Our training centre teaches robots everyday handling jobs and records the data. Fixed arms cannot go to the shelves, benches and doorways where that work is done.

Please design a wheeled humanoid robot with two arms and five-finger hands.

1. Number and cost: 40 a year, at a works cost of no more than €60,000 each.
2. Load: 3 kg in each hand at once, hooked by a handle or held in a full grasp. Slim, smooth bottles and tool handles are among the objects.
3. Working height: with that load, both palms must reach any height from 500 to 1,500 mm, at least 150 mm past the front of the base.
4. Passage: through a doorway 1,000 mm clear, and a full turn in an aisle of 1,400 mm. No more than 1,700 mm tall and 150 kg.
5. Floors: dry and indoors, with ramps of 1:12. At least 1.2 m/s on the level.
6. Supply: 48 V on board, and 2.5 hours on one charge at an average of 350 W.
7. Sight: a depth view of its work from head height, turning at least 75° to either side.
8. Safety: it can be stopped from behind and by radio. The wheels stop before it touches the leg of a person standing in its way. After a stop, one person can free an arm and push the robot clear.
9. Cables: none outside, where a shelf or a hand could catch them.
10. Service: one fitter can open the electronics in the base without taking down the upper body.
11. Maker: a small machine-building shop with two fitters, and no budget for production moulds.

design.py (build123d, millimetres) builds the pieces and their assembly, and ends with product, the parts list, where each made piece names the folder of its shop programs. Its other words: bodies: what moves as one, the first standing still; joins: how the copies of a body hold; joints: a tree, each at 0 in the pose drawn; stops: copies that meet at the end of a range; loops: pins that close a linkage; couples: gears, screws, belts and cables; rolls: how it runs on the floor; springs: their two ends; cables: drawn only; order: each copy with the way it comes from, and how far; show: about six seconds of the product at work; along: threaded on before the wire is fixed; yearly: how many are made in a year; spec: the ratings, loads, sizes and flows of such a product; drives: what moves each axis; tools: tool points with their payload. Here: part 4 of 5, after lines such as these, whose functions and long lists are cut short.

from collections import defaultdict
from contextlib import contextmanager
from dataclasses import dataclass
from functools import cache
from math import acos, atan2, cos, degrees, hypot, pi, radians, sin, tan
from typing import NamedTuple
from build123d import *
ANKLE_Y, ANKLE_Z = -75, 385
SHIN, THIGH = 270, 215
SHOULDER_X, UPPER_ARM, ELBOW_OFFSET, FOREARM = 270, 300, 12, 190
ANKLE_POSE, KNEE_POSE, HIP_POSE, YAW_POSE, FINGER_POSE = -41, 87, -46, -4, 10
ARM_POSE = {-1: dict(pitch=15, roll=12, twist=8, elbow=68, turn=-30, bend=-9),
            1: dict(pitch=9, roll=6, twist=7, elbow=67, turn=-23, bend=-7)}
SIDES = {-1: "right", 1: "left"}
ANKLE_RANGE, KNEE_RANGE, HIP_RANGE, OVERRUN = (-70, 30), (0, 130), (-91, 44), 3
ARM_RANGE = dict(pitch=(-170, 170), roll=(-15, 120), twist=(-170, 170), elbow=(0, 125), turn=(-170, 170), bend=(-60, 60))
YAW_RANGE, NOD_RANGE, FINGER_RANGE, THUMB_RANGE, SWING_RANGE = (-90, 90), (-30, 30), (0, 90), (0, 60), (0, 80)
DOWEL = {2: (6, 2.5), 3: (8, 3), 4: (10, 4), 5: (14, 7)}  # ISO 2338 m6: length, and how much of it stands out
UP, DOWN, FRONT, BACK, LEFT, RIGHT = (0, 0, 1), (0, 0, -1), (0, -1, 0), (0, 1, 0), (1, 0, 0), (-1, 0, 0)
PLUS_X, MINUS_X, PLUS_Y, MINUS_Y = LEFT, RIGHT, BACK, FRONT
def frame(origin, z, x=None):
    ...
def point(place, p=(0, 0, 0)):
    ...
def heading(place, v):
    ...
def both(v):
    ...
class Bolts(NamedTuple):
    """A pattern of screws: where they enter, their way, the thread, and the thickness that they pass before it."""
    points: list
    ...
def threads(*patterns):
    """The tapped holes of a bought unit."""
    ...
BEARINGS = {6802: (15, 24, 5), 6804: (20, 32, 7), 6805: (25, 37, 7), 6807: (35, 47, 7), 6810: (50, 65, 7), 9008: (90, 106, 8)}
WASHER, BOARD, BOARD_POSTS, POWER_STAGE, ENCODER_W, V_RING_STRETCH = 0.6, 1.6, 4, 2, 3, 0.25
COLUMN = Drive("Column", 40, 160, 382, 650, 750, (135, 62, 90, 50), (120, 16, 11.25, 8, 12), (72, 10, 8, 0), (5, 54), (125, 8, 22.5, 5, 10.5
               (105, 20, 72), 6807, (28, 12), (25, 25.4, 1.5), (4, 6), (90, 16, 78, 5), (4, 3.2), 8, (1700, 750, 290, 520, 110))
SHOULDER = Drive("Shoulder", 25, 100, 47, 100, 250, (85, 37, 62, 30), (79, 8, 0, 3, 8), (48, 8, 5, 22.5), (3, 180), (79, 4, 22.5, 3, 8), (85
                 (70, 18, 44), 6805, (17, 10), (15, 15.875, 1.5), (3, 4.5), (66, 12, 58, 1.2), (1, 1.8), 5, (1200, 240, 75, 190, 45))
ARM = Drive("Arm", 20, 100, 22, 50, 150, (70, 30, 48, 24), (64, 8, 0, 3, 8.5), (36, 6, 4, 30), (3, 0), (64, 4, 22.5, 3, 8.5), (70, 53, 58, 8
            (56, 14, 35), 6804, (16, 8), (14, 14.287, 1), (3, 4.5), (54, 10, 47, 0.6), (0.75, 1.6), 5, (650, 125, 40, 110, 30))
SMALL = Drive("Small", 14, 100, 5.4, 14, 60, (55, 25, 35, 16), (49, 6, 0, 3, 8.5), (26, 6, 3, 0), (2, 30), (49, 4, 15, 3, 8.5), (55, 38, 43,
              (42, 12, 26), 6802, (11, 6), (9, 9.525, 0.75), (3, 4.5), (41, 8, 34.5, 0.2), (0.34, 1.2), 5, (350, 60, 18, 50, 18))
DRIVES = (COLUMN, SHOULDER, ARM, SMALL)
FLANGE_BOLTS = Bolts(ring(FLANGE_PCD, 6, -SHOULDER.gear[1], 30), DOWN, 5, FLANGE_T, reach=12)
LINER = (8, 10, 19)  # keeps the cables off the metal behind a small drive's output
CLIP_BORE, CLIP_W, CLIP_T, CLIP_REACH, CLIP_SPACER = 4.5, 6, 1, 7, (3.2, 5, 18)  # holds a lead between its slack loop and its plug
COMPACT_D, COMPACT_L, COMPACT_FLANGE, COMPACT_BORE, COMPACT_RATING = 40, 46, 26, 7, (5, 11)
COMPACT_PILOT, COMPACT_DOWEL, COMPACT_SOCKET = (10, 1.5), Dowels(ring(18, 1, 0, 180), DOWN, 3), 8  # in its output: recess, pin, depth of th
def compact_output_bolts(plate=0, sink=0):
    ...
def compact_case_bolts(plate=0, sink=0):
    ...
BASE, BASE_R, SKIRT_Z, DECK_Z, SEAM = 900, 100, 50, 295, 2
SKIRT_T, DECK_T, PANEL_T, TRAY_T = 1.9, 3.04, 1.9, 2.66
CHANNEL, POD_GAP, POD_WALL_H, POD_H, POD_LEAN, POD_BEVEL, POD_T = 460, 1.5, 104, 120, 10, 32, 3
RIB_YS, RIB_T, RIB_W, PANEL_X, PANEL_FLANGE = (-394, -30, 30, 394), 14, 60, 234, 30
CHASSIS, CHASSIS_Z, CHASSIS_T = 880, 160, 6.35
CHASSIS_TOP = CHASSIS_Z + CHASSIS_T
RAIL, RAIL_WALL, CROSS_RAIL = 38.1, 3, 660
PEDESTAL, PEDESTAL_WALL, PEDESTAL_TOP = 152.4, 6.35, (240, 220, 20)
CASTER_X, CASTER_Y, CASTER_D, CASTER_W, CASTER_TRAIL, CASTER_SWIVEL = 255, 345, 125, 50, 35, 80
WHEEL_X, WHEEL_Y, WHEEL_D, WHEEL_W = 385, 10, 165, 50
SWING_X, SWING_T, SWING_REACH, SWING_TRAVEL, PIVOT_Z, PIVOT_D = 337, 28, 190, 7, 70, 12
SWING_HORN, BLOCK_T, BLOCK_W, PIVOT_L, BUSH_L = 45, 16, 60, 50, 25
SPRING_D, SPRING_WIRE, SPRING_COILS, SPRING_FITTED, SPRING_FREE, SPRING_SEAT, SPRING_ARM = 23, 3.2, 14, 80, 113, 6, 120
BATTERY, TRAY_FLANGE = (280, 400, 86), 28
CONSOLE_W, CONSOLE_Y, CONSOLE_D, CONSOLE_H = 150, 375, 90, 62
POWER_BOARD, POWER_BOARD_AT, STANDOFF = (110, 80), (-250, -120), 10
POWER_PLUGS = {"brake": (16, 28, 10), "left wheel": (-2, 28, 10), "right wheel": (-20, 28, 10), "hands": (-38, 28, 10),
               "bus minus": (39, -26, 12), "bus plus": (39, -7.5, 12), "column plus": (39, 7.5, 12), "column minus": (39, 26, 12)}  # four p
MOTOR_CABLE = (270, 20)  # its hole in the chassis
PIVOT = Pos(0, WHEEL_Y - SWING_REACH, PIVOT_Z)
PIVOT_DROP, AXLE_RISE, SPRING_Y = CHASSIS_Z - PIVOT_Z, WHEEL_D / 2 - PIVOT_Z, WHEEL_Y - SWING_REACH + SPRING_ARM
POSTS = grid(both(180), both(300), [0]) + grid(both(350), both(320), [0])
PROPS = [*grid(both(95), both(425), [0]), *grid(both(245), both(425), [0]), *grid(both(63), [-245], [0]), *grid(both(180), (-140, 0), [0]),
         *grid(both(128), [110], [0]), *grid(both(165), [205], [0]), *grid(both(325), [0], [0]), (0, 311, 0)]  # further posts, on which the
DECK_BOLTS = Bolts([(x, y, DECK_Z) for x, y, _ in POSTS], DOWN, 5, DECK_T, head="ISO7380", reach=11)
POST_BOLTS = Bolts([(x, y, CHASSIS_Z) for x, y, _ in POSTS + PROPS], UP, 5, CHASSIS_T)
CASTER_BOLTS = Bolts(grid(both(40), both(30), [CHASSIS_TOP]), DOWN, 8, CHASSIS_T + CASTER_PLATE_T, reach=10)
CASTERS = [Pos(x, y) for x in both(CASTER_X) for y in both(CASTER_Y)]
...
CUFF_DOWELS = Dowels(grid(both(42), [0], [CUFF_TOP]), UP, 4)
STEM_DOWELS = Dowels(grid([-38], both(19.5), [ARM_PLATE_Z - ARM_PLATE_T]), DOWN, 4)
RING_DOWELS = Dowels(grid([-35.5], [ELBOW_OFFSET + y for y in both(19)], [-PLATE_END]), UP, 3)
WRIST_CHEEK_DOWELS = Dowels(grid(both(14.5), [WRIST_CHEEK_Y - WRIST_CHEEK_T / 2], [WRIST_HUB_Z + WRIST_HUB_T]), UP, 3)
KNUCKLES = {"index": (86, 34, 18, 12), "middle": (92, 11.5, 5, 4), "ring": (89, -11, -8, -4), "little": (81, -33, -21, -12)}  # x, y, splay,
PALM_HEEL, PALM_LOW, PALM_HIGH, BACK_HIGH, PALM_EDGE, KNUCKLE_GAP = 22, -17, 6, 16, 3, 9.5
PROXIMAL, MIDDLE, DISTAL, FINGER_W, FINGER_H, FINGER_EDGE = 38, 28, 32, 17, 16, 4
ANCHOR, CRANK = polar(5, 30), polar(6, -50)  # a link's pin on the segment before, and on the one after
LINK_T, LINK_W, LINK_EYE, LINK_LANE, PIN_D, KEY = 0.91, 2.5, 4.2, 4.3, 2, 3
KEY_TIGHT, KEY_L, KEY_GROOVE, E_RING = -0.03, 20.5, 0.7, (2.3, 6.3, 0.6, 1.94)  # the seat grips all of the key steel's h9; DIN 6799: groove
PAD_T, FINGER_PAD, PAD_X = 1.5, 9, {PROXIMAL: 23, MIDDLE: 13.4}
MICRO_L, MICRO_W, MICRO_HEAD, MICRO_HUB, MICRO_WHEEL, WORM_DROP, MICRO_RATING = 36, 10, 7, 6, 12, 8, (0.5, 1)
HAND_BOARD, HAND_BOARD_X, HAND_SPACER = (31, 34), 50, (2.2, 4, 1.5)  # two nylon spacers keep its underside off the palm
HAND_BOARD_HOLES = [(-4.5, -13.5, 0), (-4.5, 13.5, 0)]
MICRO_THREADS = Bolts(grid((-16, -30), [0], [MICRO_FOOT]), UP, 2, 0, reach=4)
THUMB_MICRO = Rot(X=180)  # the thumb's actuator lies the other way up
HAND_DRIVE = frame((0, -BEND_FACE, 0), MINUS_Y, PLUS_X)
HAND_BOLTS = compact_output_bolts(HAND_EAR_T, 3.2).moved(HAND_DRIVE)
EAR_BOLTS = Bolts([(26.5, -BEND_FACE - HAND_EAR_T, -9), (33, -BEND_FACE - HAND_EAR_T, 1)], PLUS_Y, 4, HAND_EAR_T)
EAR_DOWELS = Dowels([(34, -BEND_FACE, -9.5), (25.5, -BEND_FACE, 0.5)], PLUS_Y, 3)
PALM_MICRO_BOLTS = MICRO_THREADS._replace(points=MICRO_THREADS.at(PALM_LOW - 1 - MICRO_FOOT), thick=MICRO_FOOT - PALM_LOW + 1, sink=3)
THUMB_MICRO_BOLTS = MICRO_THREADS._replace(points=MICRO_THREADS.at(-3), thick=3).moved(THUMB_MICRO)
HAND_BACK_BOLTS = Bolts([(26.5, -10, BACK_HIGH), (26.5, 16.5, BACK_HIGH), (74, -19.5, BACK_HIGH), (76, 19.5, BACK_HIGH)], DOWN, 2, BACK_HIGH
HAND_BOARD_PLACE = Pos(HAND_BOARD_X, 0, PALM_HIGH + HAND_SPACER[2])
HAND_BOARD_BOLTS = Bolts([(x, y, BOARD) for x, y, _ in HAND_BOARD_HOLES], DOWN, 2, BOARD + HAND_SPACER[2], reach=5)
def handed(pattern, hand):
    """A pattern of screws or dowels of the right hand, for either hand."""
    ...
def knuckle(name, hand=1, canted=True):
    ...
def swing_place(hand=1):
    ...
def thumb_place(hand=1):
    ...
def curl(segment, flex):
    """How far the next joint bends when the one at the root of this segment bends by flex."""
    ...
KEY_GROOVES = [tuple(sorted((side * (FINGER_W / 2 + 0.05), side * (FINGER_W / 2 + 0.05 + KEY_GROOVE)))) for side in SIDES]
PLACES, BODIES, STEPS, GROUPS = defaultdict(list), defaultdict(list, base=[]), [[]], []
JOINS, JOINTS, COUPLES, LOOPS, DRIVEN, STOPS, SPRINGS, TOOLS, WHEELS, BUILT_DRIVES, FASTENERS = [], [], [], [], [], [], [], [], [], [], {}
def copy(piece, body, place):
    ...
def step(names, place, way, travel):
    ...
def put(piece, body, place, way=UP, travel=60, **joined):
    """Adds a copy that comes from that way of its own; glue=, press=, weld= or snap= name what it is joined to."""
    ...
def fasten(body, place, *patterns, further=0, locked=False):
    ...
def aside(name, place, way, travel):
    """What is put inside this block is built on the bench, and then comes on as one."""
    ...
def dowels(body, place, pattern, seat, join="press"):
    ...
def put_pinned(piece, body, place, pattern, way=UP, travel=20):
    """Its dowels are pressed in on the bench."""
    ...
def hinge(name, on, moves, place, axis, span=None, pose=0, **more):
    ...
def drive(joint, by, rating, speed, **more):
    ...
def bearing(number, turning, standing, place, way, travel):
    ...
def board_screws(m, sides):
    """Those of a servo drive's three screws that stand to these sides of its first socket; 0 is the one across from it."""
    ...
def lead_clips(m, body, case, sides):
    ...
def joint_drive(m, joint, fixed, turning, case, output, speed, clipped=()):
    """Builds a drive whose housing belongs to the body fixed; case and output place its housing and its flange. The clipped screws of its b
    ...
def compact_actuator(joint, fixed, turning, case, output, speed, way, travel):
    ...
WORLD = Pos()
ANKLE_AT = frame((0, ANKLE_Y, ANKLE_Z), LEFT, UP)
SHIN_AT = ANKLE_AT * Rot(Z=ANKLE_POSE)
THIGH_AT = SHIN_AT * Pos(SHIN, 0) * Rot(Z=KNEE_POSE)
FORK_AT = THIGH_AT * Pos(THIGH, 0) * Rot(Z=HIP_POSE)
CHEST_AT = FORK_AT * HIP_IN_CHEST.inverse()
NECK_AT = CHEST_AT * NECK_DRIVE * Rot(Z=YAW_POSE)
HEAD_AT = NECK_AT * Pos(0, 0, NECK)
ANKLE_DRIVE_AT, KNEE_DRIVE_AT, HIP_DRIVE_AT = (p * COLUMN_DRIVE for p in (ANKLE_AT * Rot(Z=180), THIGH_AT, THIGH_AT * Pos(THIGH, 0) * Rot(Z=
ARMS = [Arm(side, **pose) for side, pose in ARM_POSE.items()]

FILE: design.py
def build_chassis():
    plate = put("Chassis plate", "base", WORLD)
    rail_z = CHASSIS_TOP + RAIL / 2
    pedestal = put("Pedestal", "base", Pos(0, ANKLE_Y, CHASSIS_TOP), weld=plate)
    put("Pedestal top", "base", Pos(0, ANKLE_Y, DECK_Z), weld=pedestal)
    rails = [put("Long rail", "base", frame((side * (PEDESTAL + RAIL) / 2, RAIL / 2 - CASTER_Y, rail_z), BACK, LEFT), (side, 0, 0), weld=[plate, pedestal]) for side in SIDES]
    for y in both(CASTER_Y):
        put("Cross rail", "base", frame((-CROSS_RAIL / 2, y, rail_z), LEFT, UP), PLUS_X, weld=[plate, *rails])
    put("Grommet", "base", Pos(0, ANKLE_Y, CHASSIS_TOP) * frame(PEDESTAL_PORT, BACK), UP, 15, snap=pedestal)
    for x in both(MOTOR_CABLE[0]):
        put("Grommet", "base", Pos(x, MOTOR_CABLE[1], CHASSIS_TOP), UP, 15, snap=plate)
    step([copy("Deck post", "base", Pos(x, y, CHASSIS_TOP)) for x, y, _ in POSTS + PROPS], WORLD, UP, 40)
    fasten("base", WORLD, POST_BOLTS)
    for k, at in enumerate(CASTERS, 1):
        swivel = at * Rot(Z=-CASTER_SWIVEL)
        axle = swivel * frame((0, -CASTER_TRAIL, CASTER_D / 2), LEFT, UP)
        unit = [copy("Caster plate", "base", at), copy("Caster fork", f"caster {k}", swivel), copy("Caster wheel", f"caster wheel {k}", axle)]
        step(unit, WORLD, DOWN, 130)
        fasten("base", at, CASTER_BOLTS)
        for p in CASTER_BOLTS.at(CASTER_BOLTS.thick):
            STEPS[-1].append({"put": [copy("Lock nut M8", "base", at * frame(p, DOWN))], "path": [(0, 0, -12), (0, p.Y, 0), (0, 0, -140)]})
        hinge(f"caster swivel {k}", "base", f"caster {k}", at * Pos(0, 0, CASTER_RACE - 5), UP)
        hinge(f"caster wheel {k}", f"caster {k}", f"caster wheel {k}", axle, UP)
    for (side, name), blocks in zip(SIDES.items(), (BLOCKS[:2], BLOCKS[2:])):
        at, body, wheel = Pos(side * SWING_X, 0, 0) * PIVOT, f"{name} swing arm", f"{name} wheel"
        axle, seat = frame((side * WHEEL_X, WHEEL_Y, WHEEL_D / 2), (side, 0, 0), UP), Pos(side * SWING_X, SPRING_Y, CHASSIS_Z)
        put("Spring guide", "base", seat, DOWN, 30)
        fasten("base", seat, Bolts([(0, 0, CHASSIS_T)], DOWN, 6, CHASSIS_T, reach=10))
        spring = put("Wheel spring", "base", seat * Pos(0, 0, -SPRING_FITTED), DOWN, 55)
        with aside(body, WORLD, DOWN, 120):
            arm = put("Swing arm", body, at)
            put("Pivot bush", body, at * frame((-BUSH_L / 2, 0, 0), LEFT, UP), UP, 40, press=arm)  # sold oversize, drawn as pressed in
            pair = [copy("Hub motor stator", body, axle), copy("Hub motor wheel", wheel, axle)]
            step(pair, axle, UP, 30)
            fasten(body, at * Pos(0, SWING_REACH) * Rot(Z=90 - side * 90) * Pos(0, -SWING_REACH), HUB_BOLTS)
            put("Pivot pin", "base", at * frame((-PIVOT_L / 2, 0, 0), LEFT, UP), UP, 70)
            for block in blocks:
                put("Pivot block", "base", block, MINUS_X, 30)
        for block in blocks:
            fasten("base", block, BLOCK_BOLTS)
        hinge(f"{name} suspension", "base", body, at, LEFT, both(SWING_TRAVEL))  # the wheel follows sills and dips in the floor
        hinge(wheel, body, wheel, axle, (0, 0, side))
        drive(wheel, pair, (8, 25), 1040, brake=True)
        WHEELS.append([wheel, pair[1]])
        STOPS.extend({"joint": f"{name} suspension", "at": end, "between": [arm, plate]} for end in both(SWING_TRAVEL))
        SPRINGS.append({"copy": spring, "from": ["base", point(seat)], "to": [body, point(seat, (0, 0, -SPRING_FITTED))]})
    put("Battery tray", "base", WORLD, DOWN, 120)
    fasten("base", WORLD, TRAY_BOLTS)
    for name, (size, places) in ELECTRICS.items():
        for x, y in places:
            put(name, "base", Pos(x, y, CHASSIS_TOP))
            fasten("base", Pos(x, y, CHASSIS_TOP), feet_bolts(size))
    step([copy("Board spacer", "base", Pos(p)) for p in STANDOFF_BOLTS.at(STANDOFF)], WORLD, UP, 30)
    put("Power board", "base", POWER_BOARD_PLACE)
    fasten("base", WORLD, STANDOFF_BOLTS._replace(points=STANDOFF_BOLTS.at(-BOARD), thick=STANDOFF + BOARD))


def build_skirts():
    put("Battery", "base", WORLD, FRONT, (BASE + BATTERY[1]) / 2 + 10)
    fasten("base", WORLD, *BATTERY_BOLTS)
    for name, turn, cleats in (("Front", Rot(), CLEATS[:4]), ("Rear", Rot(Z=180), CLEATS[4:])):
        with aside(f"{name.lower()} skirt", turn, FRONT, BASE / 2 + 20):
            half = put(f"{name} skirt", "base", turn)
            for at in cleats:
                put("Skirt cleat", "base", at, PLUS_Y, 30, weld=half)
            for piece, at, seat in (*(("Grip", turn * at, GRIP_SCANNER) for at in GRIPS), ("Sensor bezel", turn * BEZEL, BEZEL_SCANNER)):
                put(piece, "base", at, DOWN, 30, glue=half)
                put("Safety scanner", "base", at * seat, DOWN, 20)
                fasten("base", at * seat, SCANNER_BOLTS)
        for at in cleats:
            fasten("base", at, CLEAT_BOLTS, further=DECK_Z - CHASSIS_TOP)


def control(name, body, at, *onward):
    """A panel device with its nut, which is drawn off backward and then onward."""
    put(name, body, at, UP, CONTROL_DEPTH + 9)
    STEPS[-1].append({"put": [copy("Panel nut", body, at * Pos(0, 0, -8))], "path": [heading(at, (0, 0, -CONTROL_DEPTH)), *onward]})


def build_console():
    with aside("console", WORLD, UP, 40):
        put("Console", "base", WORLD)
        for name, x in CONSOLE_CONTROLS.items():
            control(name, "base", frame((x, CONSOLE_Y + CONSOLE_D / 2, DECK_Z + CONTROL_Z), BACK, LEFT), (0, 0, -60))
    fasten("base", WORLD, CONSOLE_BOLTS)
    control("Column release switch", "base", Pos(*DECK_CONTROLS["Column release switch"], DECK_Z))
    put("Isolator", "base", Pos(*DECK_CONTROLS["Isolator"], DECK_Z - DECK_T), DOWN, 40)
    put("Panel nut", "base", Pos(*DECK_CONTROLS["Isolator"], DECK_Z), UP, 30)


def build_deck():
    seats = [p for turn in (Rot(), Rot(Z=180)) for p in PANEL_BOLTS.moved(turn).at(PANEL_BOLTS.thick)]
    for name, way in (("front", -1), ("rear", 1)):
        with aside(f"{name} deck", WORLD, UP, 8):
            deck = put(f"{name.title()} deck", "base", WORLD)
            nuts = [copy("Clinch nut", "base", frame(p, DOWN)) for p in seats if p.Y * way > 0]
            step(nuts, WORLD, DOWN, 10)
            JOINS.extend([nut, deck, "press"] for nut in nuts)
            if way > 0:
                build_console()
        STEPS[-1][-1] = {"put": [f"@{name} deck"], "path": [(0, 0, 8 + (way > 0) * (ISOLATOR[1] + ISOLATOR_STUDS[2])), (0, way * (BASE / 2 + 10), 0)]}
    fasten("base", WORLD, DECK_BOLTS)


def build_pods():
    for turn in (Rot(), Rot(Z=180)):
        put("Pod panel", "base", turn, UP, 30)
        fasten("base", turn, PANEL_BOLTS)
        for piece, at, ribs in (("Left pod", turn, RIB_YS[:2]), ("Right pod", turn * Rot(Z=180), RIB_YS[2:])):
            with aside(f"pod {len(PLACES['Pod rib']) // 2 + 1}", WORLD, UP, POD_H + 10):
                pod = put(piece, "base", at)
                for y in ribs:
                    put("Pod rib", "base", turn * Pos(0, y), DOWN, POD_H + 10, glue=pod)
        fasten("base", turn, RIB_BOLTS)


def column_drive(joint, fixed, turning, case, output, speed, way, travel):
    with aside(joint + " drive", case, way, travel):
        joint_drive(COLUMN, joint, fixed, turning, case, output, speed)


def idler_bearing(fixed, turning, at, cheek):
    JOINS.append([bearing(IDLER, turning, fixed, at * Pos(0, 0, -RING_OUT), DOWN, 20)[1], cheek, "glue"])


def outer_cheek(piece, body, at, side, hubs):
    """Puts on a shin cheek or a fork leg. The left one is screwed to the drives, the right one takes the stubs and stop screws."""
    out = at * Pos(0, 0, side * CHEEK_IN)
    place = out * Pos(SHIN, 0) * Rot(Y=180) if piece == "Shin cheek" and side < 0 else out
    axes = [out * Pos(x, 0) * Rot(Y=90 - side * 90) for x in hubs]
    if piece == "Left fork leg":
        put_pinned(piece, body, place, LEG_DOWELS, UP, 30)
    elif side > 0:
        put(piece, body, place, UP, 30)
    else:
        with aside(f"{body} idler side", at, DOWN, 30):
            put(piece, body, place)
            for hub in axes:
                for p, screw in zip(STOP_BOLTS.at(-CHEEK_GAP - BUFFER[2]), fasten(body, hub, STOP_BOLTS)):
                    put("Stop buffer", body, hub * Pos(p), DOWN, 12, press=screw)
    for hub in axes:
        if side > 0:
            fasten(body, hub, CHEEK_OUTPUT_BOLTS)
        else:
            put("Idler stub", body, hub, UP, 55)
            fasten(body, hub, STUB_BOLTS)
    return place


def cheek_cover(piece, body, place, side_up, hubs, bolts):
    cover = copy(piece, body, place)
    step([cover], place * side_up, UP, 15)
    fasten(body, place, bolts)
    for x in hubs:
        put("Shin cap" if body == "shin" else "Fork cap", body, place * Pos(x, 0) * side_up * Pos(0, 0, CHEEK_T), UP, 12, glue=cover)


def build_column():
    foot, hip = Pos(0, ANKLE_Y, DECK_Z), THIGH_AT * Pos(THIGH, 0)
    with aside("ankle", WORLD, UP, 40):
        column_drive("ankle", "base", "shin", ANKLE_DRIVE_AT, SHIN_AT * COLUMN_DRIVE, 30, UP, 20)
        put("Ankle drive bracket", "base", ANKLE_AT, UP, 25)
        fasten("base", ANKLE_DRIVE_AT, GEAR_BOLTS)
        cheek = put("Ankle idler bracket", "base", ANKLE_AT, DOWN, 20)
        fasten("base", ANKLE_DRIVE_AT, COLUMN.bell_bolts(RING_T, 5.5))
        idler_bearing("base", "shin", ANKLE_AT, cheek)
        put("Foot plate", "base", foot, DOWN, 20)
        fasten("base", ANKLE_AT, *BRACKET_BOLTS.values())
    fasten("base", foot, FOOT_BOLTS)
    shin = {1: outer_cheek("Shin cheek", "shin", SHIN_AT, 1, (0,))}
    with aside("thigh", THIGH_AT, DOWN, 30):
        put("Thigh drive cheek", "thigh", THIGH_AT)
        column_drive("knee", "thigh", "shin", KNEE_DRIVE_AT, SHIN_AT * Pos(SHIN, 0) * COLUMN_DRIVE, 45, DOWN, 25)
        column_drive("hip", "thigh", "torso", HIP_DRIVE_AT, FORK_AT * COLUMN_DRIVE, 45, DOWN, 25)
        for p in THIGH_WEBS:
            piece = put("Thigh web", "thigh", THIGH_AT * p, PLUS_Y, 150)
            for at in THIGH_WEB_BOLTS[1].at(RING_T):
                put("Web shim", "thigh", THIGH_AT * p * frame(at, MINUS_Y), DOWN, 10, glue=piece)
        cheek = put("Thigh idler cheek", "thigh", THIGH_AT, DOWN, 20)
        for at in (KNEE_DRIVE_AT, HIP_DRIVE_AT):
            fasten("thigh", at, GEAR_BOLTS, COLUMN.bell_bolts(RING_T, 5.5))
        for p in THIGH_WEBS:
            fasten("thigh", THIGH_AT * p, *THIGH_WEB_BOLTS)
        idler_bearing("thigh", "shin", THIGH_AT, cheek)
        idler_bearing("thigh", "torso", hip, cheek)
    fasten("shin", SHIN_AT * Pos(SHIN, 0, CHEEK_IN), CHEEK_OUTPUT_BOLTS)
    step([copy("Shin web", "shin", SHIN_AT * p) for p in SHIN_WEBS], SHIN_AT, DOWN, 170)
    shin[-1] = outer_cheek("Shin cheek", "shin", SHIN_AT, -1, (0, SHIN))
    for p in SHIN_WEBS:
        fasten("shin", SHIN_AT * p, *SHIN_WEB_BOLTS)
    legs = {1: outer_cheek("Left fork leg", "torso", FORK_AT, 1, (0,))}
    put("Fork bridge", "torso", FORK_AT * BRIDGE, UP, 40)
    legs[-1] = outer_cheek("Right fork leg", "torso", FORK_AT, -1, (0,))
    fasten("torso", FORK_AT * BRIDGE, *BRIDGE_BOLTS)
    for side, name in SIDES.items():
        cheek_cover("Shin cover", "shin", shin[side], Rot(), (0, SHIN), SHIN_COVER_BOLTS)
        bolts = FORK_COVER_BOLTS._replace(points=[(x, y, side * z) for x, y, z in FORK_COVER_BOLTS.points], way=(0, 0, -side))
        cheek_cover(f"{name.title()} fork cover", "torso", legs[side], Rot(Y=90 - side * 90), (0,), bolts)
    hinge("ankle", "base", "shin", ANKLE_AT, UP, ANKLE_RANGE, ANKLE_POSE)
    hinge("knee", "shin", "thigh", THIGH_AT, UP, KNEE_RANGE, KNEE_POSE)
    hinge("hip", "thigh", "torso", hip, UP, HIP_RANGE, HIP_POSE)

def build_torso():
    with aside("torso frame", CHEST_AT, UP, 30):
        put("Torso floor", "torso", CHEST_AT)
        for x in (0, SIDE_T - 2 * SIDE_X):
            put_pinned("Torso side", "torso", CHEST_AT * Pos(x, 0), SIDE_DOWELS._replace(points=SIDE_DOWELS.points[2:]))
        put("Vision computer", "torso", CHEST_AT)
        put("Terminal block", "torso", CHEST_AT * Pos(*BLOCK_AT, FLOOR_Z + FLOOR_T))
        fasten("torso", CHEST_AT, SIDE_BOLTS, COMPUTER_BOLTS, TERMINAL_BOLTS)
    fasten("torso", CHEST_AT, *map(leg_bolts, SIDES))
    put("Torso back", "torso", CHEST_AT, BACK, 30)
    fasten("torso", CHEST_AT, *BACK_BOLTS)
    for arm in ARMS:
        case = CHEST_AT * pitch_drive(arm.side)
        with aside(f"{arm.name} pitch drive", case, UP, 70):
            joint_drive(SHOULDER, f"{arm.name} shoulder pitch", "torso", f"{arm.name} shoulder", case, arm.yoke * SHOULDER_HUB, 120, both(1))
            fasten("torso", case, SHOULDER.case_bolts(), SHOULDER.bell_bolts())
            lead_clips(SHOULDER, "torso", case, both(1))
        fasten("torso", case, FLANGE_BOLTS)
    case = CHEST_AT * NECK_DRIVE
    with aside("neck", CHEST_AT, UP, 90):
        with aside("neck drive", case, UP, 20):
            joint_drive(SMALL, "neck yaw", "torso", "neck", case, NECK_AT, 90, [1])
            fasten("torso", case, SMALL.bell_bolts())
            lead_clips(SMALL, "torso", case, [1])
        put("Neck shelf", "torso", CHEST_AT, UP, 20)
        fasten("torso", case, SMALL.case_bolts(SHELF_T, 3.5))
    fasten("torso", CHEST_AT, SHELF_BOLTS)
    put("Neck tray", "torso", CHEST_AT, UP, 20)
    fasten("torso", CHEST_AT, TRAY_NECK_BOLTS)
    hinge("neck yaw", "torso", "neck", NECK_AT, UP, YAW_RANGE, YAW_POSE)


def build_head():
    with aside("neck link", NECK_AT, UP, 90):
        base = put("Neck base", "neck", NECK_AT)
        put("Cable liner", "neck", NECK_AT * Pos(0, 0, -2), UP, 25, glue=base)
        put_pinned("Neck cheek", "neck", NECK_AT, NECK_CHEEK_DOWELS)
        fasten("neck", NECK_AT, NECK_CHEEK_BOLTS)
    fasten("neck", NECK_AT, SMALL.output_bolts(NECK_BASE_Z + NECK_BASE_T, 3))
    with aside("head frame", HEAD_AT, LEFT, 16):
        put("Head post", "head", HEAD_AT)
        compact_actuator("neck pitch", "head", "neck", HEAD_AT * NOD_DRIVE, HEAD_AT * NOD_DRIVE, 90, UP, 20)
        fasten("head", HEAD_AT, POST_BOLTS_HEAD)
        put("Neck sleeve", "head", HEAD_AT, DOWN, 95)
        fasten("head", HEAD_AT, NECK_SLEEVE_BOLTS)
        put("Head bar", "head", HEAD_AT, UP, 20)
        put("Head camera", "head", HEAD_AT * HEAD_CAMERA, UP, 20)
        fasten("head", HEAD_AT, BAR_BOLTS, HEAD_CAMERA_BOLTS)
    STEPS[-1][-1] = {"put": ["@head frame"], "path": [heading(HEAD_AT, (16, 0, 0)), (0, 0, 90)]}
    fasten("neck", NECK_AT, NOD_BOLTS)
    halves = []
    for side, name in SIDES.items():
        with aside(f"{name} helmet half", HEAD_AT, (side, 0, 0), 110):
            face = put(f"{name.title()} face shell", "head", HEAD_AT)
            brow = put(f"{name.title()} brow shell", "head", HEAD_AT, UP, 50, glue=face)
            put(f"{name.title()} nape shell", "head", HEAD_AT, BACK, 50, glue=[face, brow])
        halves += [face, brow]
        fasten("head", HEAD_AT, helmet_bolts(side))
        put("Ear", "head", HEAD_AT * frame((side * EAR_X, EAR_Y, EAR_Z), (side, 0, 0), UP), UP, 20)
        fasten("head", HEAD_AT, ear_bolt(side))
    put("Visor", "head", HEAD_AT, FRONT, 70, glue=halves)  # on adhesive tape that is peeled to open the helmet
    hinge("neck pitch", "neck", "head", HEAD_AT, LEFT, NOD_RANGE)


def chest_cover(name, way, travel, controls):
    with aside(f"{name} shell", CHEST_AT, way, travel):
        lower = put(f"Lower {name} plate", "torso", CHEST_AT)
        upper = put(f"Upper {name} plate", "torso", CHEST_AT, UP, 20, glue=lower)
        for side, hand in SIDES.items():
            with aside(f"{hand} {name} flank", CHEST_AT, (side, 0, 0), 30):
                flank = put(f"Lower {hand} {name} shell", "torso", CHEST_AT, glue=lower)
                collar = put(f"Upper {hand} {name} shell", "torso", CHEST_AT, UP, 20, glue=[upper, flank])
            put("Shoulder ring", "torso", CHEST_AT * frame((side * COLLAR_X, 0, 0), (side, 0, 0), (0, 0, -side * way[1])), UP, 20, glue=collar)
        for button, at in controls:
            control(button, "torso", CHEST_AT * frame(at, BACK, LEFT), heading(CHEST_AT, (0, -100, 0)))


def build_chest_covers():
    chest_cover("back", BACK, 130, [*((name, (x, BACK_PANEL_Y, BACK_PANEL_Z)) for name, x in BACK_CONTROLS.items()), *(("Brake release button", at) for at in ARM_RELEASES)])
    fasten("torso", CHEST_AT, BACK_SHELL_BOLTS, locked=True)
    chest_cover("chest", FRONT, 140, [])
    fasten("torso", CHEST_AT, *SHELL_BOLTS)


def micro_actuator(joint, fixed, turning, case, output, way):
    pair = [copy("Finger actuator case", fixed, case), copy("Finger actuator output", turning, output)]
    step(pair, output, way, 20)
    drive(joint, pair, MICRO_RATING, 90)


def pin(length, body, at, y, way, seat):
    put(f"Dowel pin {PIN_D}x{length}", body, at * frame((0, y, 0), PLUS_Y, PLUS_X), (0, 0, way), 22, press=seat)


def knuckle_key(body, at, way, seat):
    place = at * frame((0, 0, 0), PLUS_Y, PLUS_X)
    key = put("Knuckle key", body, place, (0, 0, way), 24, press=seat)
    for start, _ in KEY_GROOVES:
        put("Knuckle E-ring", body, place * Pos(0, 0, start + 0.05) * Rot(Z=90), MINUS_X, 10, snap=key)


def finger_pad(body, at, length, segment):
    put("Finger pad", body, at * Pos(PAD_X[length], 0, -FINGER_H / 2 - PAD_T), DOWN, 10, glue=segment)


def link_between(start, end, lane):
    """Places a link from one pin to the next, in the lane on that side of the tongue."""
    across = heading(start, PLUS_Y)
    return frame(point(start) + across * (LINK_LANE if lane > 0 else -LINK_LANE - LINK_T), across, point(end) - point(start))


def build_digit(name, palm, at, span, segments, case=WORLD):
    """A finger or thumb, built from its tip. Each link is hung on its pins in the open; the segment then comes down over it, and is pinned."""
    anchor, crank, flex = Pos(ANCHOR[0], 0, ANCHOR[1]), Pos(CRANK[0], 0, CRANK[1]), curl(PROXIMAL, FINGER_POSE)
    first, second, third, long, short = (f"{name} {part}" for part in ("proximal", "middle", "tip", "long link", "short link"))
    root, lane, following = at * Rot(Y=FINGER_POSE), LINK_LANE + LINK_T / 2, second if segments == 3 else third
    knee, start = root * Pos(PROXIMAL, 0) * Rot(Y=flex), root * Pos(PROXIMAL, 0) * anchor
    end = knee * Pos(MIDDLE, 0) * Rot(Y=curl(MIDDLE, flex)) if segments == 3 else knee
    segment = put("Fingertip", third, end)
    put("Fingertip cap", third, end, PLUS_X, 30, glue=segment)
    if segments == 3:
        pin(6, third, end * crank, -5.3, -1, segment)
        put("Short finger link", short, link_between(start, end * crank, -1), DOWN, 10)
        segment = put("Finger middle", second, knee, (-0.28, 0, 0.96), 25)
        pin(16, second, end, -8, 1, segment)
        finger_pad(second, knee, MIDDLE, segment)
    pin(6, following, knee * crank, -0.7, 1, segment)
    put("Long finger link", long, link_between(at * anchor, knee * crank, 1), UP, 10)
    micro_actuator(name, palm, first, at * case, root, MINUS_Y)
    proximal = put("Finger proximal", first, root, UP, 25)
    pin(16, first, knee, -8, 1, proximal)
    knuckle_key(first, root, 1, proximal)
    finger_pad(first, root, PROXIMAL, proximal)
    hinge(name, palm, first, at, PLUS_Y, span, FINGER_POSE)
    hinge(long, palm, long, at * anchor * Pos(0, lane), PLUS_Y)
    hinge(following, first, following, knee, PLUS_Y)
    LOOPS.append({"between": [long, following], "at": point(knee * crank, (0, lane, 0)), "axis": heading(at, PLUS_Y)})
    if segments == 3:
        pin(4, first, start, -8.2, -1, proximal)
        hinge(short, first, short, start * Pos(0, -lane), PLUS_Y)
        hinge(third, second, third, end, PLUS_Y)
        LOOPS.append({"between": [short, third], "at": point(end * crank, (0, -lane, 0)), "axis": heading(at, PLUS_Y)})


def build_hand(arm):
    at, hand, n = arm.hand, -arm.side, arm.name
    body, base, swing = f"{n} hand", f"{n} thumb base", arm.hand * swing_place(hand)
    palm = put(f"{n.title()} palm", body, at)
    dowels(body, at, handed(EAR_DOWELS, hand), palm)
    put(f"{n.title()} hand flange", body, at, (0, -hand, 0), 10)
    fasten(body, at, handed(EAR_BOLTS, hand))
    for finger in KNUCKLES:
        with aside(f"{n} {finger} finger", at * knuckle(finger, hand), PLUS_X, 40):
            build_digit(f"{n} {finger} finger", body, at * knuckle(finger, hand), FINGER_RANGE, 3)
        fasten(body, at * knuckle(finger, hand), PALM_MICRO_BOLTS)
    with aside(f"{n} thumb unit", at, UP, 30):
        fork = put(f"{n.title()} thumb base", base, at)
        micro_actuator(f"{n} thumb swing", body, base, swing, swing, MINUS_X)
        knuckle_key(base, swing, -hand, fork)
        with aside(f"{n} thumb", at, UP, 20):
            build_digit(f"{n} thumb", base, at * thumb_place(hand), THUMB_RANGE, 2, THUMB_MICRO)
        fasten(base, at * thumb_place(hand), THUMB_MICRO_BOLTS)
    fasten(body, swing, PALM_MICRO_BOLTS)
    put("Palm pad", body, at * Pos(0, 0, PALM_LOW - PAD_T / 2) * Rot(X=90 - hand * 90) * Pos(0, 0, -PAD_T / 2), (0, 0, -hand), 10, glue=palm)
    hinge(f"{n} thumb swing", body, base, swing, PLUS_Y, SWING_RANGE)
    step([copy("Hand board spacer", body, at * HAND_BOARD_PLACE * frame(p, DOWN)) for p in HAND_BOARD_HOLES], at, UP, 20)
    put("Hand board", body, at * HAND_BOARD_PLACE, UP, 20)
    fasten(body, at * HAND_BOARD_PLACE, HAND_BOARD_BOLTS)
    put(f"{n.title()} hand back", body, at, UP, 20)
    fasten(body, at, handed(HAND_BACK_BOLTS, hand))
    TOOLS.append({"on": palm, "at": point(at, (70, 0, PALM_LOW)), "payload_kg": 3})


def build_arm(arm):
    n, pose = arm.name, ARM_POSE[arm.side]
    yoke, band, upper, fore, wrist, hand = (f"{n} {link}" for link in ("shoulder", "shoulder band", "upper arm", "forearm", "wrist", "hand"))
    with aside(yoke, arm.yoke, RIGHT, 30):
        put("Shoulder hub", yoke, arm.yoke * SHOULDER_HUB)
        cheek = put_pinned("Shoulder cheek", yoke, arm.yoke, YOKE_DOWELS, RIGHT)
        fasten(yoke, arm.yoke, YOKE_BOLTS)
    fasten(yoke, arm.yoke * SHOULDER_HUB, SHOULDER_HUB_BOLTS)
    with aside(upper, arm.band, BACK, 20):
        case = arm.upper * TWIST_DRIVE
        with aside(f"{n} twist drive", case, UP, 20):
            joint_drive(ARM, f"{n} arm twist", upper, band, case, arm.band * TWIST_DRIVE, 150, both(1))
            fasten(upper, case, ARM.case_bolts())
        with aside(f"{n} cuff", arm.band, UP, 40):
            cuff = put("Arm cuff", band, arm.band)
            put("Gap ring", band, arm.band, DOWN, 20, glue=cuff)
        fasten(band, arm.band, TWIST_BOLTS)
        put_pinned("Shoulder band", band, arm.band, CUFF_DOWELS)
        fasten(band, arm.band, CUFF_BOLTS)
        with aside(f"{n} elbow bracket", arm.upper, DOWN, 20):
            put("Arm plate", upper, arm.upper)
            put_pinned("Elbow cheek", upper, arm.elbow, STEM_DOWELS.moved(Pos(0, 0, UPPER_ARM)), DOWN)
            fasten(upper, arm.upper, STEM_BOLTS)
        fasten(upper, arm.upper, ARM_PLATE_BOLTS)
        lead_clips(ARM, upper, case, both(1))
        case = arm.band * ROLL_DRIVE
        with aside(f"{n} roll drive", case, UP, 90):
            joint_drive(SHOULDER, f"{n} shoulder roll", band, yoke, case, arm.yoke * ROLL_DRIVE, 120)
            fasten(band, case, SHOULDER.case_bolts(), SHOULDER.bell_bolts())
        fasten(band, case, FLANGE_BOLTS)
    fasten(yoke, arm.yoke, ROLL_BOLTS)
    put("Front shoulder cap", yoke, arm.yoke, FRONT, 55, snap=cheek)
    put("Rear shoulder cap", band, arm.band, BACK, 65)
    fasten(band, arm.band, REAR_CAP_BOLTS)
    case = arm.elbow * ELBOW_DRIVE
    with aside(f"{n} elbow drive", case, DOWN, 15):
        joint_drive(ARM, f"{n} elbow", upper, fore, case, arm.fore * ELBOW_DRIVE, 150)
        fasten(upper, case, ARM.bell_bolts())
    fasten(upper, arm.elbow, ELBOW_CASE_BOLTS)
    put("Elbow drum", upper, arm.elbow, LEFT, 95)
    fasten(upper, arm.elbow, DRUM_BOLTS)
    put("Front arm sleeve", upper, arm.upper, FRONT, 80)
    put("Rear arm sleeve", upper, arm.upper, BACK, 80)
    fasten(upper, arm.upper, SLEEVE_BOLTS, further=100)
    put_pinned("Forearm plate", fore, arm.fore, RING_DOWELS, RIGHT, 25)
    put("Elbow hub", fore, arm.fore * ELBOW_DRIVE, UP, 15)
    fasten(fore, arm.fore, ELBOW_BOLTS, further=60)
    put("Forearm sleeve", fore, arm.fore * Pos(0, ELBOW_OFFSET), DOWN, 110)
    case = arm.fore * TURN_DRIVE
    with aside(f"{n} forearm drive", case, UP, 90):
        joint_drive(SMALL, f"{n} forearm twist", fore, wrist, case, arm.cheek, 180, [1])
        fasten(fore, case, SMALL.bell_bolts())
        lead_clips(SMALL, fore, case, [1])
        put("Wrist ring", fore, case, UP, 20)
        fasten(fore, arm.fore, TURN_CASE_BOLTS)
    fasten(fore, arm.fore, RING_BOLTS, *FORE_SLEEVE_BOLTS)
    with aside(wrist, arm.cheek, UP, 20):
        hub = put("Wrist hub", wrist, arm.cheek)
        put("Cable liner", wrist, arm.cheek * Pos(0, 0, -2), UP, 25, glue=hub)
        put_pinned("Wrist cheek", wrist, arm.cheek, WRIST_CHEEK_DOWELS)
        fasten(wrist, arm.cheek, WRIST_CHEEK_BOLTS)
    fasten(wrist, arm.cheek, WRIST_HUB_BOLTS)
    flange = arm.hand * Rot(X=90 + arm.side * 90)
    compact_actuator(f"{n} wrist bend", wrist, hand, arm.cheek * BEND_DRIVE, flange * HAND_DRIVE, 180, UP, 20)
    fasten(wrist, arm.cheek, BEND_CASE_BOLTS)
    put("Wrist collar", wrist, arm.cheek, UP, 60)
    fasten(wrist, arm.cheek, COLLAR_BOLT, further=60)
    with aside(hand, flange, MINUS_Y, 3):
        build_hand(arm)
    STEPS[-1][-1] = {"put": ["@" + hand], "path": [heading(flange, (0, -DOWEL[COMPACT_DOWEL.d][1] - 0.3, 0)), heading(arm.cheek, (0, 0, 70))]}
    fasten(hand, flange, HAND_BOLTS, further=40)
    for joint, on, moves, at, axis, key in (("shoulder pitch", "torso", yoke, arm.centre * Pos(-arm.side * HUB_REACH, 0), LEFT, "pitch"),
                                            ("shoulder roll", yoke, band, arm.centre * Pos(0, ROLL_FACE), (0, -arm.side, 0), "roll"),
                                            ("arm twist", band, upper, arm.band * TWIST_DRIVE, UP, "twist"), ("elbow", upper, fore, arm.elbow * Pos(ELBOW_FACE, 0), RIGHT, "elbow"),
                                            ("forearm twist", fore, wrist, arm.wrist, UP, "turn"), ("wrist bend", wrist, hand, arm.hand, PLUS_Y, "bend")):
        hinge(f"{n} {joint}", on, moves, at, axis, ARM_RANGE[key], pose[key])


def build_robot():
    build_chassis()
    build_column()
    build_skirts()
    build_deck()
    build_pods()
    build_torso()
    build_head()
    for arm in ARMS:
        build_arm(arm)
    build_chest_covers()
    axes = {joint["name"]: joint for joint in JOINTS}
    for couple in COUPLES:  # a rotor turns against its output, counted from its housing
        rotor, joint = axes[couple["follows"]], axes[couple["drive"]]
        couple["ratio"] *= round(rotor["axis"].dot(joint["axis"])) * (1 if rotor["on"] == joint["on"] else -1)


build_robot()

# ---------------------------------------------------------------- Pieces: what each is made of, or bought as
AL, HARD_AL, SHEET_AL, SECTION_AL = "aluminium 6061-T6", "aluminium 7075-T6", "aluminium 5052-H32", "aluminium 6063-T6"
WHITE, BLACK, GREY, BARE = "#f2f1ec paint", "#1c1d1c anodised", "#7c7f80 paint", "aluminium"
MADE = {
    (AL, BARE): ["Chassis plate", "Pedestal top", "Deck post", "Pivot block", "Swing arm", "Spring guide", "Torso floor", "Torso side", "Torso back", "Neck shelf", "Head post",
                 "Head bar", "Arm plate", "Elbow hub"],
    (AL, BLACK): ["Foot plate", "Shin web", "Thigh web", "Drum sleeve", "Bearing spacer", "Shin cap", "Neck base", "Shoulder band", "Wrist ring",
                  *(f"{m.name} {part}" for m in DRIVES for part in ("motor housing", "end bell"))],
    (AL, WHITE): ["Left fork leg", "Right fork leg", "Fork bridge", "Fork cap", "Neck cheek", "Shoulder hub", "Arm cuff", "Wrist hub", "Wrist cheek"],
    (HARD_AL, BLACK): ["Ankle drive bracket", "Ankle idler bracket", "Shin cheek", "Thigh drive cheek", "Thigh idler cheek", "Column hub", "Idler stub", "Elbow cheek", "Forearm plate",
                       "Finger proximal", "Finger middle", "Fingertip", *(f"{side} {part}" for side in ("Right", "Left") for part in ("palm", "hand flange", "thumb base"))],
    (HARD_AL, WHITE): ["Shoulder cheek"],
    (SECTION_AL, BARE): ["Long rail", "Cross rail", "Pedestal", "Skirt cleat"],
    (SHEET_AL, WHITE): ["Front deck", "Rear deck", "Front skirt", "Rear skirt", "Pod panel", "Left fork cover", "Right fork cover"],
    (SHEET_AL, BLACK): ["Shin cover"],
    (SHEET_AL, BARE): ["Battery tray"],
    ("alloy steel 42CrMo4", "blackened steel"): [f"{m.name} rotor shaft" for m in DRIVES],
    ("stainless steel 304", "stainless steel"): ["Long finger link", "Short finger link", *(f"{m.name} cable tube" for m in DRIVES)],
    ("steel C45", "steel"): ["Knuckle key"],
    ("acetal (POM)", "white plastic"): [f"{m.name} tube guard" for m in (SHOULDER, ARM, SMALL)],
    ("rubber NBR", "black rubber"): ["Palm pad", "Finger pad", "Fingertip cap"],
    ("spring steel", "blackened steel"): ["Wheel spring"],
    ("ABS", "#f2f1ec plastic"): ["Left pod", "Right pod", "Pod rib"],
    ("ABS", WHITE): ["Sensor bezel", "Console"],
    ("ABS", "#b9b8b2 plastic"): ["Grip"],
    ("resin", WHITE): [*(f"{side} {part} shell" for side in ("Left", "Right") for part in ("face", "brow", "nape")), "Ear", "Neck sleeve", "Rear shoulder cap",
                       "Front shoulder cap", "Front arm sleeve", "Rear arm sleeve", "Forearm sleeve", "Wrist collar",
                       *(f"{level} {panel}" for level in ("Upper", "Lower") for shell in ("chest", "back") for panel in (f"{shell} plate", f"left {shell} shell", f"right {shell} shell"))],
    ("resin", "#050506 plastic"): ["Visor"],
    ("resin", "#1c1d1c plastic"): ["Neck tray", "Shoulder ring", "Gap ring", "Elbow drum"],
    ("resin", GREY): ["Right hand back", "Left hand back"],
    ("FR4", "green plastic"): ["Power board", "Hand board"],
}
PIECES = {name: {"folder": name.lower().replace(" ", "_"), "material": material, "finish": finish} for (material, finish), names in MADE.items() for name in names}


def buy(piece, sold_as, grams=None, material=None, finish=None, **more):
    PIECES[piece] = {"bought": sold_as, **{k: v for k, v in dict(grams=grams, material=material, finish=finish).items() if v}, **more}


for piece, standard in FASTENERS.items():
    buy(piece, standard, finish="blackened steel")
for number, (bore, outside, width) in BEARINGS.items():
    for part, share in (("inner ring", 0.3), ("outer ring", 0.7)):
        if number <= 6805:
            buy(f"Bearing {number} {part}", f"BEARING {number}")
        elif number == ROLLER:
            buy(f"Bearing {number} {part}", f"crossed roller bearing RA {number} UU, {bore} x {outside} x {width}, sealed", round(share * 120), "steel", "steel")
        else:
            buy(f"Bearing {number} {part}", f"ball bearing {number}-2RS {bore} x {outside} x {width}", round(share * bore), "steel", "steel")
for m in DRIVES:
    (gear, stator, rotor, brake, board), n = m.grams, m.name
    shares = (0.48, 0.09, 0.43) if m is COLUMN else (0.55, 0.33, 0.12)
    kind = "long-cup component set 135 across, without housing or bearing" if m is COLUMN else "hollow, with crossed roller output bearing and seal"
    reducer = f"strain wave reducer size {m.size}, {m.ratio}:1, {kind}"
    motor = f"frameless torque motor {m.motor[0]} x {m.motor[1]}, 48 V {m.watts} W"
    holding = f"spring-applied holding brake {m.brake[3]} N m, 48 V coil"
    buy(f"{n} reducer case", reducer, round(shares[0] * gear), "steel", "steel")
    buy(f"{n} flexspline", reducer, round(shares[1] * gear), "steel", "steel", threads=[] if m is COLUMN else threads(m.output_bolts()))
    buy(f"{n} wave generator", reducer, round(shares[2] * gear), "steel", "steel")
    buy(f"{n} motor stator", motor, stator, "steel", "copper")
    buy(f"{n} motor rotor", motor, rotor, "steel", "steel")
    buy(f"{n} brake magnet", holding, round(0.85 * brake), "steel", "zinc steel")
    buy(f"{n} brake disc", holding, round(0.15 * brake), "steel", "steel")
    buy(f"{n} shaft seal", f"radial lip seal {BEARINGS[m.bearing][0]} x {BEARINGS[m.bearing][1] - 3} x 3", 2, "rubber NBR", "black rubber")
    buy(f"{n} V-ring", f"V-ring seal for a {m.tube[0]} mm shaft, {m.v_ring[1]} fitted", 1, "rubber NBR", "black rubber")
    buy(f"{n} tube bush", f"plain bush {m.tube[0]} x {m.bush[0]} x {m.bush[1]}, PTFE-lined bronze", round(m.bush[0] * m.bush[1] / 35), "bronze", "brass")
    buy(f"{n} wave washer", f"wave washer for a {m.bearing} bearing, 1.5 free height", 1, "spring steel", "blackened steel", flexible=True)
    buy(f"{n} motor encoder ring", f"magnetic encoder ring, bore {BEARINGS[m.bearing][0] - 1}", round(BEARINGS[m.bearing][0] / 9, 1), "steel", "dark grey plastic")
    buy(f"{n} output encoder ring", f"absolute magnetic encoder ring, bore {m.tube[0]}", round(m.tube[0] / 5), "steel", "dark grey plastic")
    buy(f"{n} servo drive", f"ring servo drive board 48 V {round(m.watts / 20)} A peak, CAN FD, two encoder heads, brake output with release input, safe torque off", board, "FR4", "green plastic")
COMPACT = f"servo actuator {COMPACT_D} x {COMPACT_L}, 48 V 40 W, strain wave size 11, 100:1, with driver, absolute encoder, brake with release input, safe torque off, and through leads for 12 V 4 A and CAN"
MICRO = "worm gear micro servo actuator 10 x 20 x 43, 12 V 3 W, 0.5 A peak, self-locking, with slip clutch 1.5 N m, driver and encoder"
HUB_MOTOR, CASTER = "hub motor wheel 165 x 50, 48 V 250 W, with encoder and brake 10 N m", "swivel caster 125 x 50, polyurethane, 150 kg"
buy("Compact actuator case", COMPACT, 190, "aluminium", "aluminium", threads=threads(compact_case_bolts()))
buy("Compact actuator output", COMPACT, 50, "steel", "steel", threads=threads(compact_output_bolts()))
buy("Finger actuator case", MICRO, 24, "aluminium", BLACK, threads=threads(MICRO_THREADS))
buy("Finger actuator output", MICRO, 4, "steel", "steel")
buy("Hub motor stator", HUB_MOTOR, 1500, "steel", "steel", threads=threads(HUB_THREADS))
buy("Hub motor wheel", HUB_MOTOR, 1300, "aluminium", "black rubber")
buy("Caster plate", CASTER, 300, "steel", "zinc steel")
buy("Caster fork", CASTER, 350, "steel", "zinc steel")
buy("Caster wheel", CASTER, 450, "PA6", "black rubber")
buy("Battery", "LiFePO4 battery 48 V 20 Ah with BMS protection and thermistor", 10000, "aluminium", "dark grey paint", threads=threads(*BATTERY_BOLTS))
buy("Safety scanner", "solid-state multibeam safety scanner 160 x 43 x 56, 24 V 3 W, 150 degrees, protective field 1.1 m, warning field 4 m, two safe outputs, CAN", 170, "PC", "#a3a29d plastic")
buy("Head camera", "stereo depth camera, GMSL2 with power over one coaxial lead, 2 W", 75, "aluminium", BARE, threads=threads(SENSOR_BOLTS))
buy("Vision computer", "embedded GPU computer 24 V 40 W with fan and GMSL2 port", 700, "aluminium", "dark grey paint", threads=threads(COMPUTER_BOLTS))
for piece, sold_as, grams in (("Motion computer", "fanless computer 24 V 25 W with four CAN FD ports and Ethernet", 1100), ("Wheel driver", "servo driver 48 V 20 A peak, CAN, brake output, safe torque off", 220),
                              ("Contactor", "DC contactor 48 V 100 A, M5 studs, 24 V coil with suppressor, mirror contact", 180), ("Main fuse", "fuse 58 V 40 A in its holder, M5 studs", 60),
                              ("Precharge relay", "relay with force-guided contacts, NO 60 V DC 6 A and NC, 24 V coil with suppressor", 60),
                              ("Wheel brake relay", "relay with two changeover contacts 60 V DC 2 A, 48 V coil, with suppressors", 60),
                              ("Safety relay", "configurable safety relay 24 V, 16 inputs, six timed safe outputs, monitored reset and feedback loop", 420), ("Converter 24 V", "DC converter 48 V to 24 V 150 W with remote on/off", 200),
                              ("Converter 12 V", "DC converter 48 V to 12 V 100 W", 200), ("Terminal block", "distribution block 48 V 40 A with blade fuses of 15, 5, 4 and 3 A, signal poles and two diode poles", 80),
                              ("Fuse block", "fuse block 58 V with two 5 A ways, a 15 A way and a minus bar", 70), ("Precharge resistor", "aluminium-clad resistor 10 ohm 25 W", 20),
                              ("Signal block", "terminal block for signals, with fuses of 5 A for 24 V and 10 A for 12 V", 50),
                              ("Radio stop receiver", "two-channel radio emergency stop receiver 24 V, with its hand-held transmitter", 150), ("Tilt sensor", "two-channel tilt switch 24 V, 6 degrees", 40),
                              ("Brake resistor", "shunt regulator 56 V with resistor 100 W", 150)):
    buy(piece, sold_as, grams, "aluminium", "dark grey paint")
for piece, sold_as, grams, material, finish in (("Stop button", "emergency stop button 22 mm, two NC contacts", 45, "PA6", "red plastic"),
                                                ("Start button", "latching push button 22 mm, 48 V", 30, "stainless steel", "stainless steel"),
                                                ("Reset button", "push button 22 mm, 24 V", 30, "stainless steel", "stainless steel"),
                                                ("Brake release button", "push button 22 mm in a full guard, 48 V 5 A, with spring return", 35, "PA6", "yellow plastic"),
                                                ("Wheel release switch", "latching push button 22 mm in a full guard, 48 V 2 A, one NO and two NC contacts", 40, "PA6", "yellow plastic"),
                                                ("Column release switch", "key switch 22 mm, 48 V 5 A, with spring return", 50, "stainless steel", "stainless steel"),
                                                ("Charge socket", "keyed panel socket 22 mm, 58 V 15 A, with cap", 30, "PA6", "black plastic")):
    buy(piece, sold_as, grams, material, finish, threads=[{"male": True, "d": 22, "pitch": 1, "from": [0, 0, 0], "to": [0, 0, -CONTROL_DEPTH]}])
buy("Isolator", "battery isolator 58 V 100 A, two M8 studs, M22 neck, removable key", 160, "PA6", "black plastic",
    threads=[{"male": True, "d": 22, "pitch": 1, "from": [0, 0, 0], "to": [0, 0, ISOLATOR_NECK]}])
buy("Panel nut", "ring nut M22 x 1", 3, "PA6", "black plastic", threads=[{"male": False, "d": 22, "pitch": 1, "from": [0, 0, 0], "to": [0, 0, 5]}])
buy("Pivot bush", f"plain bush {PIVOT_D} x {BUSH_D} x {BUSH_L}, PTFE-lined bronze", 8, "bronze", "brass")

buy("Board spacer", f"spacer 3.2 x 6 x {STANDOFF}", 1, "PA6", "white plastic")
buy("Grommet", f"push-in cable grommet for a {PORT_D} mm hole", 3, "rubber EPDM", "black rubber")
buy("Cable liner", f"nylon cable bush {LINER[0]} x {LINER[1]} x {LINER[2]}", 1, "PA6", "white plastic")
buy("Stop buffer", f"polyurethane buffer sleeve {BUFFER[0]} x {BUFFER[1]} x {BUFFER[2]}, 95 Shore A", 1, "TPU", "black rubber")
buy("Web shim", "shim ring DIN 988 5 x 10 x 0.5, picked from a set of 0.1 steps", 0.2, "steel", "steel")
buy("Knuckle E-ring", f"retaining clip DIN 6799 {E_RING[0]}", 0.1, "spring steel", "steel", flexible=True)
buy("Hand board spacer", "spacer {} x {} x {}".format(*HAND_SPACER), 0.1, "PA6", "white plastic")
buy("Clip spacer", "spacer {} x {} x {}".format(*CLIP_SPACER), 0.6, "aluminium", BARE)
buy("Lead clip", f"nylon P-clip for a {CLIP_BORE} mm bundle, M3", 0.3, "PA6", "black plastic")
buy("Phase shorting relay", "twin power relay with leads, two NC contacts 20 A, 48 V coil", 8, "PA6", "black plastic")
buy("Clinch nut", "CLINCH M4")
buy("Pivot pin", f"ISO2338 {PIVOT_D}x{PIVOT_L}")
buy("Lock nut M8", "ISO7040 M8")
for piece in PLACES:
    if piece.startswith("Dowel pin"):
        buy(piece, piece.replace("Dowel pin", "ISO2338"))

# ---------------------------------------------------------------- Electrics
# Rail  Source                                       Current         Feeds
# 48 V  battery, 40 A fuse, isolator, two contactors  7 A, 30 A peak  power board; from it the wheel drivers (15 A fuses), the brake resistor (10 A), the 12 V converter (5 A),
#                                                                     and by two cores through the column's drives the torso's block: each arm 15 A, each wrist 5 A, neck 3 A
# 48 V  fuse block, ahead of the contactors           4 A, 15 A       24 V converter (5 A fuse), brake releases (5 A), charge socket (15 A); all return by its minus bar
# 24 V  converter, switched by the start button       5 A             safety relay, and from it scanners, radio receiver, tilt sensor and coils; by the signal block (5 A fuse) both computers
# 12 V  converter behind the contactors               3 A, 6 A peak   by the signal block (10 A fuse), the trunk and the torso's block (4 A each) the hand boards
# 5 V   the vision computer, by the coax              0.4 A           head camera
# Cable         Cores, mm2                                                                From, to
# POWER_D       1 x 16, with ring lugs                                                    battery, fuse, isolator, contactors, the power board's studs
# CORE_D        1 x 6, PTFE                                                               power board's studs, ankle, knee and hip drives, torso's block; battery to fuse block
# BUS_D         CAN, safe torque off, column release: 6 x 0.25                            signal block, ankle, knee and hip drives, torso's block; wheel drivers
# BUS_D         two stop channels 4, reset or 24 V 2: 6 x 0.25                            back panel to torso's block; console, radio receiver, tilt sensor, safety relay
# CONTROL_D     back stop 4, reset 2, safe torque off of joints 3, wheels 3: 12 x 0.25    signal block to safety relay
# COIL_D        coil 2, mirror contact 2: 4 x 0.25                                        safety relay to each contactor and to the precharge relay; wheel release to the stop chain
# SCANNER_D     24 V 2, safe outputs 2, field choice 2, CAN 2: 8 x 0.14                   each scanner to the safety relay; field choice and CAN on to the motion computer
# TRUNK_D       12 V: 2 x 1; 24 V, release feed: 3 x 0.5;
#               Ethernet 4, CAN 2, back stop 4, reset 2: 12 x 0.14                        signal block to torso's block, without a break
# HARNESS_D     2 x 1.5                                                                   torso's block, pitch, roll, twist and elbow drives
# HARNESS_D     48 V, 12 V: 4 x 0.5; CAN, safe torque off, that arm's release: 6 x 0.14   the same way, on to the forearm's drive and the wrist actuator, whose through leads feed the hand
# NECK_LEAD_D   48 V: 2 x 0.5; CAN, safe torque off, release: 6 x 0.14                    torso's block, neck drive, neck actuator
# HAND_D        12 V: 4 x 0.2; CAN: 2 x 0.08                                              wrist actuator to hand board
# PAIR_D        2 x 2.5                                                                   wheel drivers, brake resistor, charge socket
# MOTOR_D       3 x 2.5, encoder                                                          wheel driver to hub motor
# Each built joint has its own servo drive, which feeds its motor by three leads and its brake by a pair, and reads both encoder rings; the compact and the
# finger actuators have theirs inside.
# Start: the safety relay takes a reset only while the mirror contacts of both contactors and of the precharge relay are closed. It closes the first contactor and
# the precharge relay, whose resistor charges the bus; after half a second, five time constants, it closes the second contactor and opens that relay again.
# Stop: the buttons on the back and on the console, the radio stop, the tilt sensor and the wheel release lie in series in both channels. The drives ramp down,
# and a second later the relay takes the torque off, lets the brakes fall in and drops both contactors, either of which cuts the bus alone.
# Six scanners look out of the skirt's slots, 245 mm above the floor. Anything in a protective field stops the wheels in the same way: the field reaches 1.1 m ahead
# at 1.5 m/s, where the base needs 0.85 m with the scanner's delay, and 0.4 m to the sides, where a turn sweeps 0.15 m.
# Release: each arm has its own guarded button, held while the other hand bears that arm; either frees the neck too, and the column stays braked. The wheel release
# has the wheel brake relay take both hub brakes off their drivers and feed them, so that the base can be pushed. The column lets go only while its key is held
# turned; its shorting relays have then dropped, and 266 N m drive 8 A through a winding, which lets it sink at 3 degrees a second. With a flat battery the
# charge socket feeds all three. A finger gives way by its slip clutch.
# The leads of arms and neck are loose, fine-stranded PTFE cores in an open braid, with no jacket to twist. Behind shoulder pitch, arm twist, forearm twist
# and neck yaw each lies in a slack loop, and is clipped between that and its plug.
# Plugs, lugs, cable ties and the cores inside a cable are left out
CABLES = []
POWER_D, CORE_D, BUS_D, TRUNK_D, HARNESS_D, NECK_LEAD_D, PAIR_D, MOTOR_D = 7, 4.5, 4, 7, 4.5, 4, 6, 8
CONTROL_D, COIL_D, SCANNER_D, HAND_D = 7, 3.5, 4, 2.8
SUPPLY_D, THIN_D, COAX_D, FINGER_D, SHORTING_D = 5, 3, 2.5, 1.6, 1.8  # 2 x 1 mm2; 2 x 0.34 or 1 x 1.5; camera; 4 x 0.05; 1 x 1
BEND, LANE, RED = 3.2, 2.4, dict(finish="red plastic")  # bend radius in diameters; two cables lie this far from the middle of their way
COLUMN_LANES = ((CORE_D, 10.4, RED), (CORE_D, 5.6, {}), (BUS_D, -4, {}), (TRUNK_D, -10, {}))  # diameter, y in the links, look


def cable(d, *runs, finish="black rubber"):
    """Runs of (body, place, corners); each corner is rounded."""
    corners = [(body, point(place, p)) for body, place, *path in runs for p in path]
    ways = [(b - a).normalized() for (_, a), (_, b) in zip(corners, corners[1:])]
    through = [[*corners[0], ways[0]]]
    for (body, p), before, after in zip(corners[1:], ways, ways[1:]):
        run = BEND * d * tan(radians(before.get_angle(after)) / 2)
        through += [[body, p - before * run, before], [body, p + after * run, after]] if run > 0.1 else [[body, p, after]]
    CABLES.append({"d": d, "finish": finish, "through": [*through, [*corners[-1], ways[-1]]]})


def arch(start, end, high, *via):
    """Corners of a cable that rises from one terminal, runs at one height and drops onto another."""
    return start, (*start[:2], high), *((x, y, high) for x, y in via), (*end[:2], high), end


def hop(d, start, end, high, *via, **look):
    cable(d, ("base", WORLD, *arch(start, end, high, *via)), **look)


def terminal(name, end, across=0, which=0):
    (_, d, h), places = ELECTRICS[name]
    return places[which][0] + across, places[which][1] + end * (d / 2 - 8), CHASSIS_TOP + h + 6


def torso_terminal(end, across, row=0):
    return BLOCK_AT[0] + across, BLOCK_AT[1] + end * (TERMINALS[1] / 2 - 8) + row, FLOOR_Z + FLOOR_T + TERMINALS[2] + 6


def plug(name):
    x, y, high = POWER_PLUGS[name]
    return tuple(point(POWER_BOARD_PLACE, (x, y, BOARD + high)))


def socket(m, r, lift=0, angle=240, across=0):
    """A point over one of a servo drive's two sockets."""
    return tuple(point(Rot(Z=angle), (r, across, -m.stations[3] - BOARD_POSTS - BOARD - m.socket - lift)))


def over_rim(m, d, across=0, angle=0):
    """From a socket, over the encoders and into the cable tube."""
    corner = socket(m, -1, 0.65 * d, angle, across)
    return socket(m, BEND * d + 1.5, d / 2, angle, across), corner, (*corner[:2], -m.stations[1])


def slack_loop(m, side, across=0):
    """From the first socket through the clip on that side, round three corners to the axis, and straight into the cable tube."""
    x, y, board = board_screws(m, [side]).points[0]
    plug_x, level, bend = x + CLIP_REACH, board - CLIP_SPACER[2] - CLIP_T - CLIP_BORE / 2, BEND * HARNESS_D + 0.1
    corners = ((plug_x, across), (plug_x, y + side * bend), (-2 * bend, y + side * bend), (-2 * bend, across), (0, across))
    return socket(m, plug_x, angle=0, across=across), *((*p, level) for p in corners), (0, across, -m.stations[1])


def from_console(d, name, across, end, high, *via, **look):
    x, back, z = CONSOLE_CONTROLS[name] + across, CONSOLE_Y + CONSOLE_D / 2 - CONTROL_DEPTH, DECK_Z + CONTROL_Z
    cable(d, ("base", WORLD, (x, back, z), *arch((x, back - 23, z), end, high, *via)), **look)


def from_scanner(which, end, high, *via):
    start, corner = (tuple(point(PLACES["Safety scanner"][which], (35, 0, -SCANNER[2] - out))) for out in (0, BEND * SCANNER_D + 0.2))
    cable(SCANNER_D, ("base", WORLD, start, *arch(corner, end, high, *via)))


def to_hub(d, side, start, high, *via):
    """The motor's cable and the brake's pair lie side by side in the grommet and in the swing arm."""
    x, z, lane = side * MOTOR_CABLE[0], WHEEL_D / 2, 1.6 if d == MOTOR_D else -4.2
    cable(d, ("base", WORLD, *arch(start, (x, MOTOR_CABLE[1] + lane, CHASSIS_Z - 15), high, *via), (x - side * 18, WHEEL_Y + lane, z)),
          (f"{SIDES[side]} swing arm", WORLD, *((side * reach, WHEEL_Y + lane, z) for reach in (SWING_X - SWING_T, WHEEL_X - HUB_FACE))))
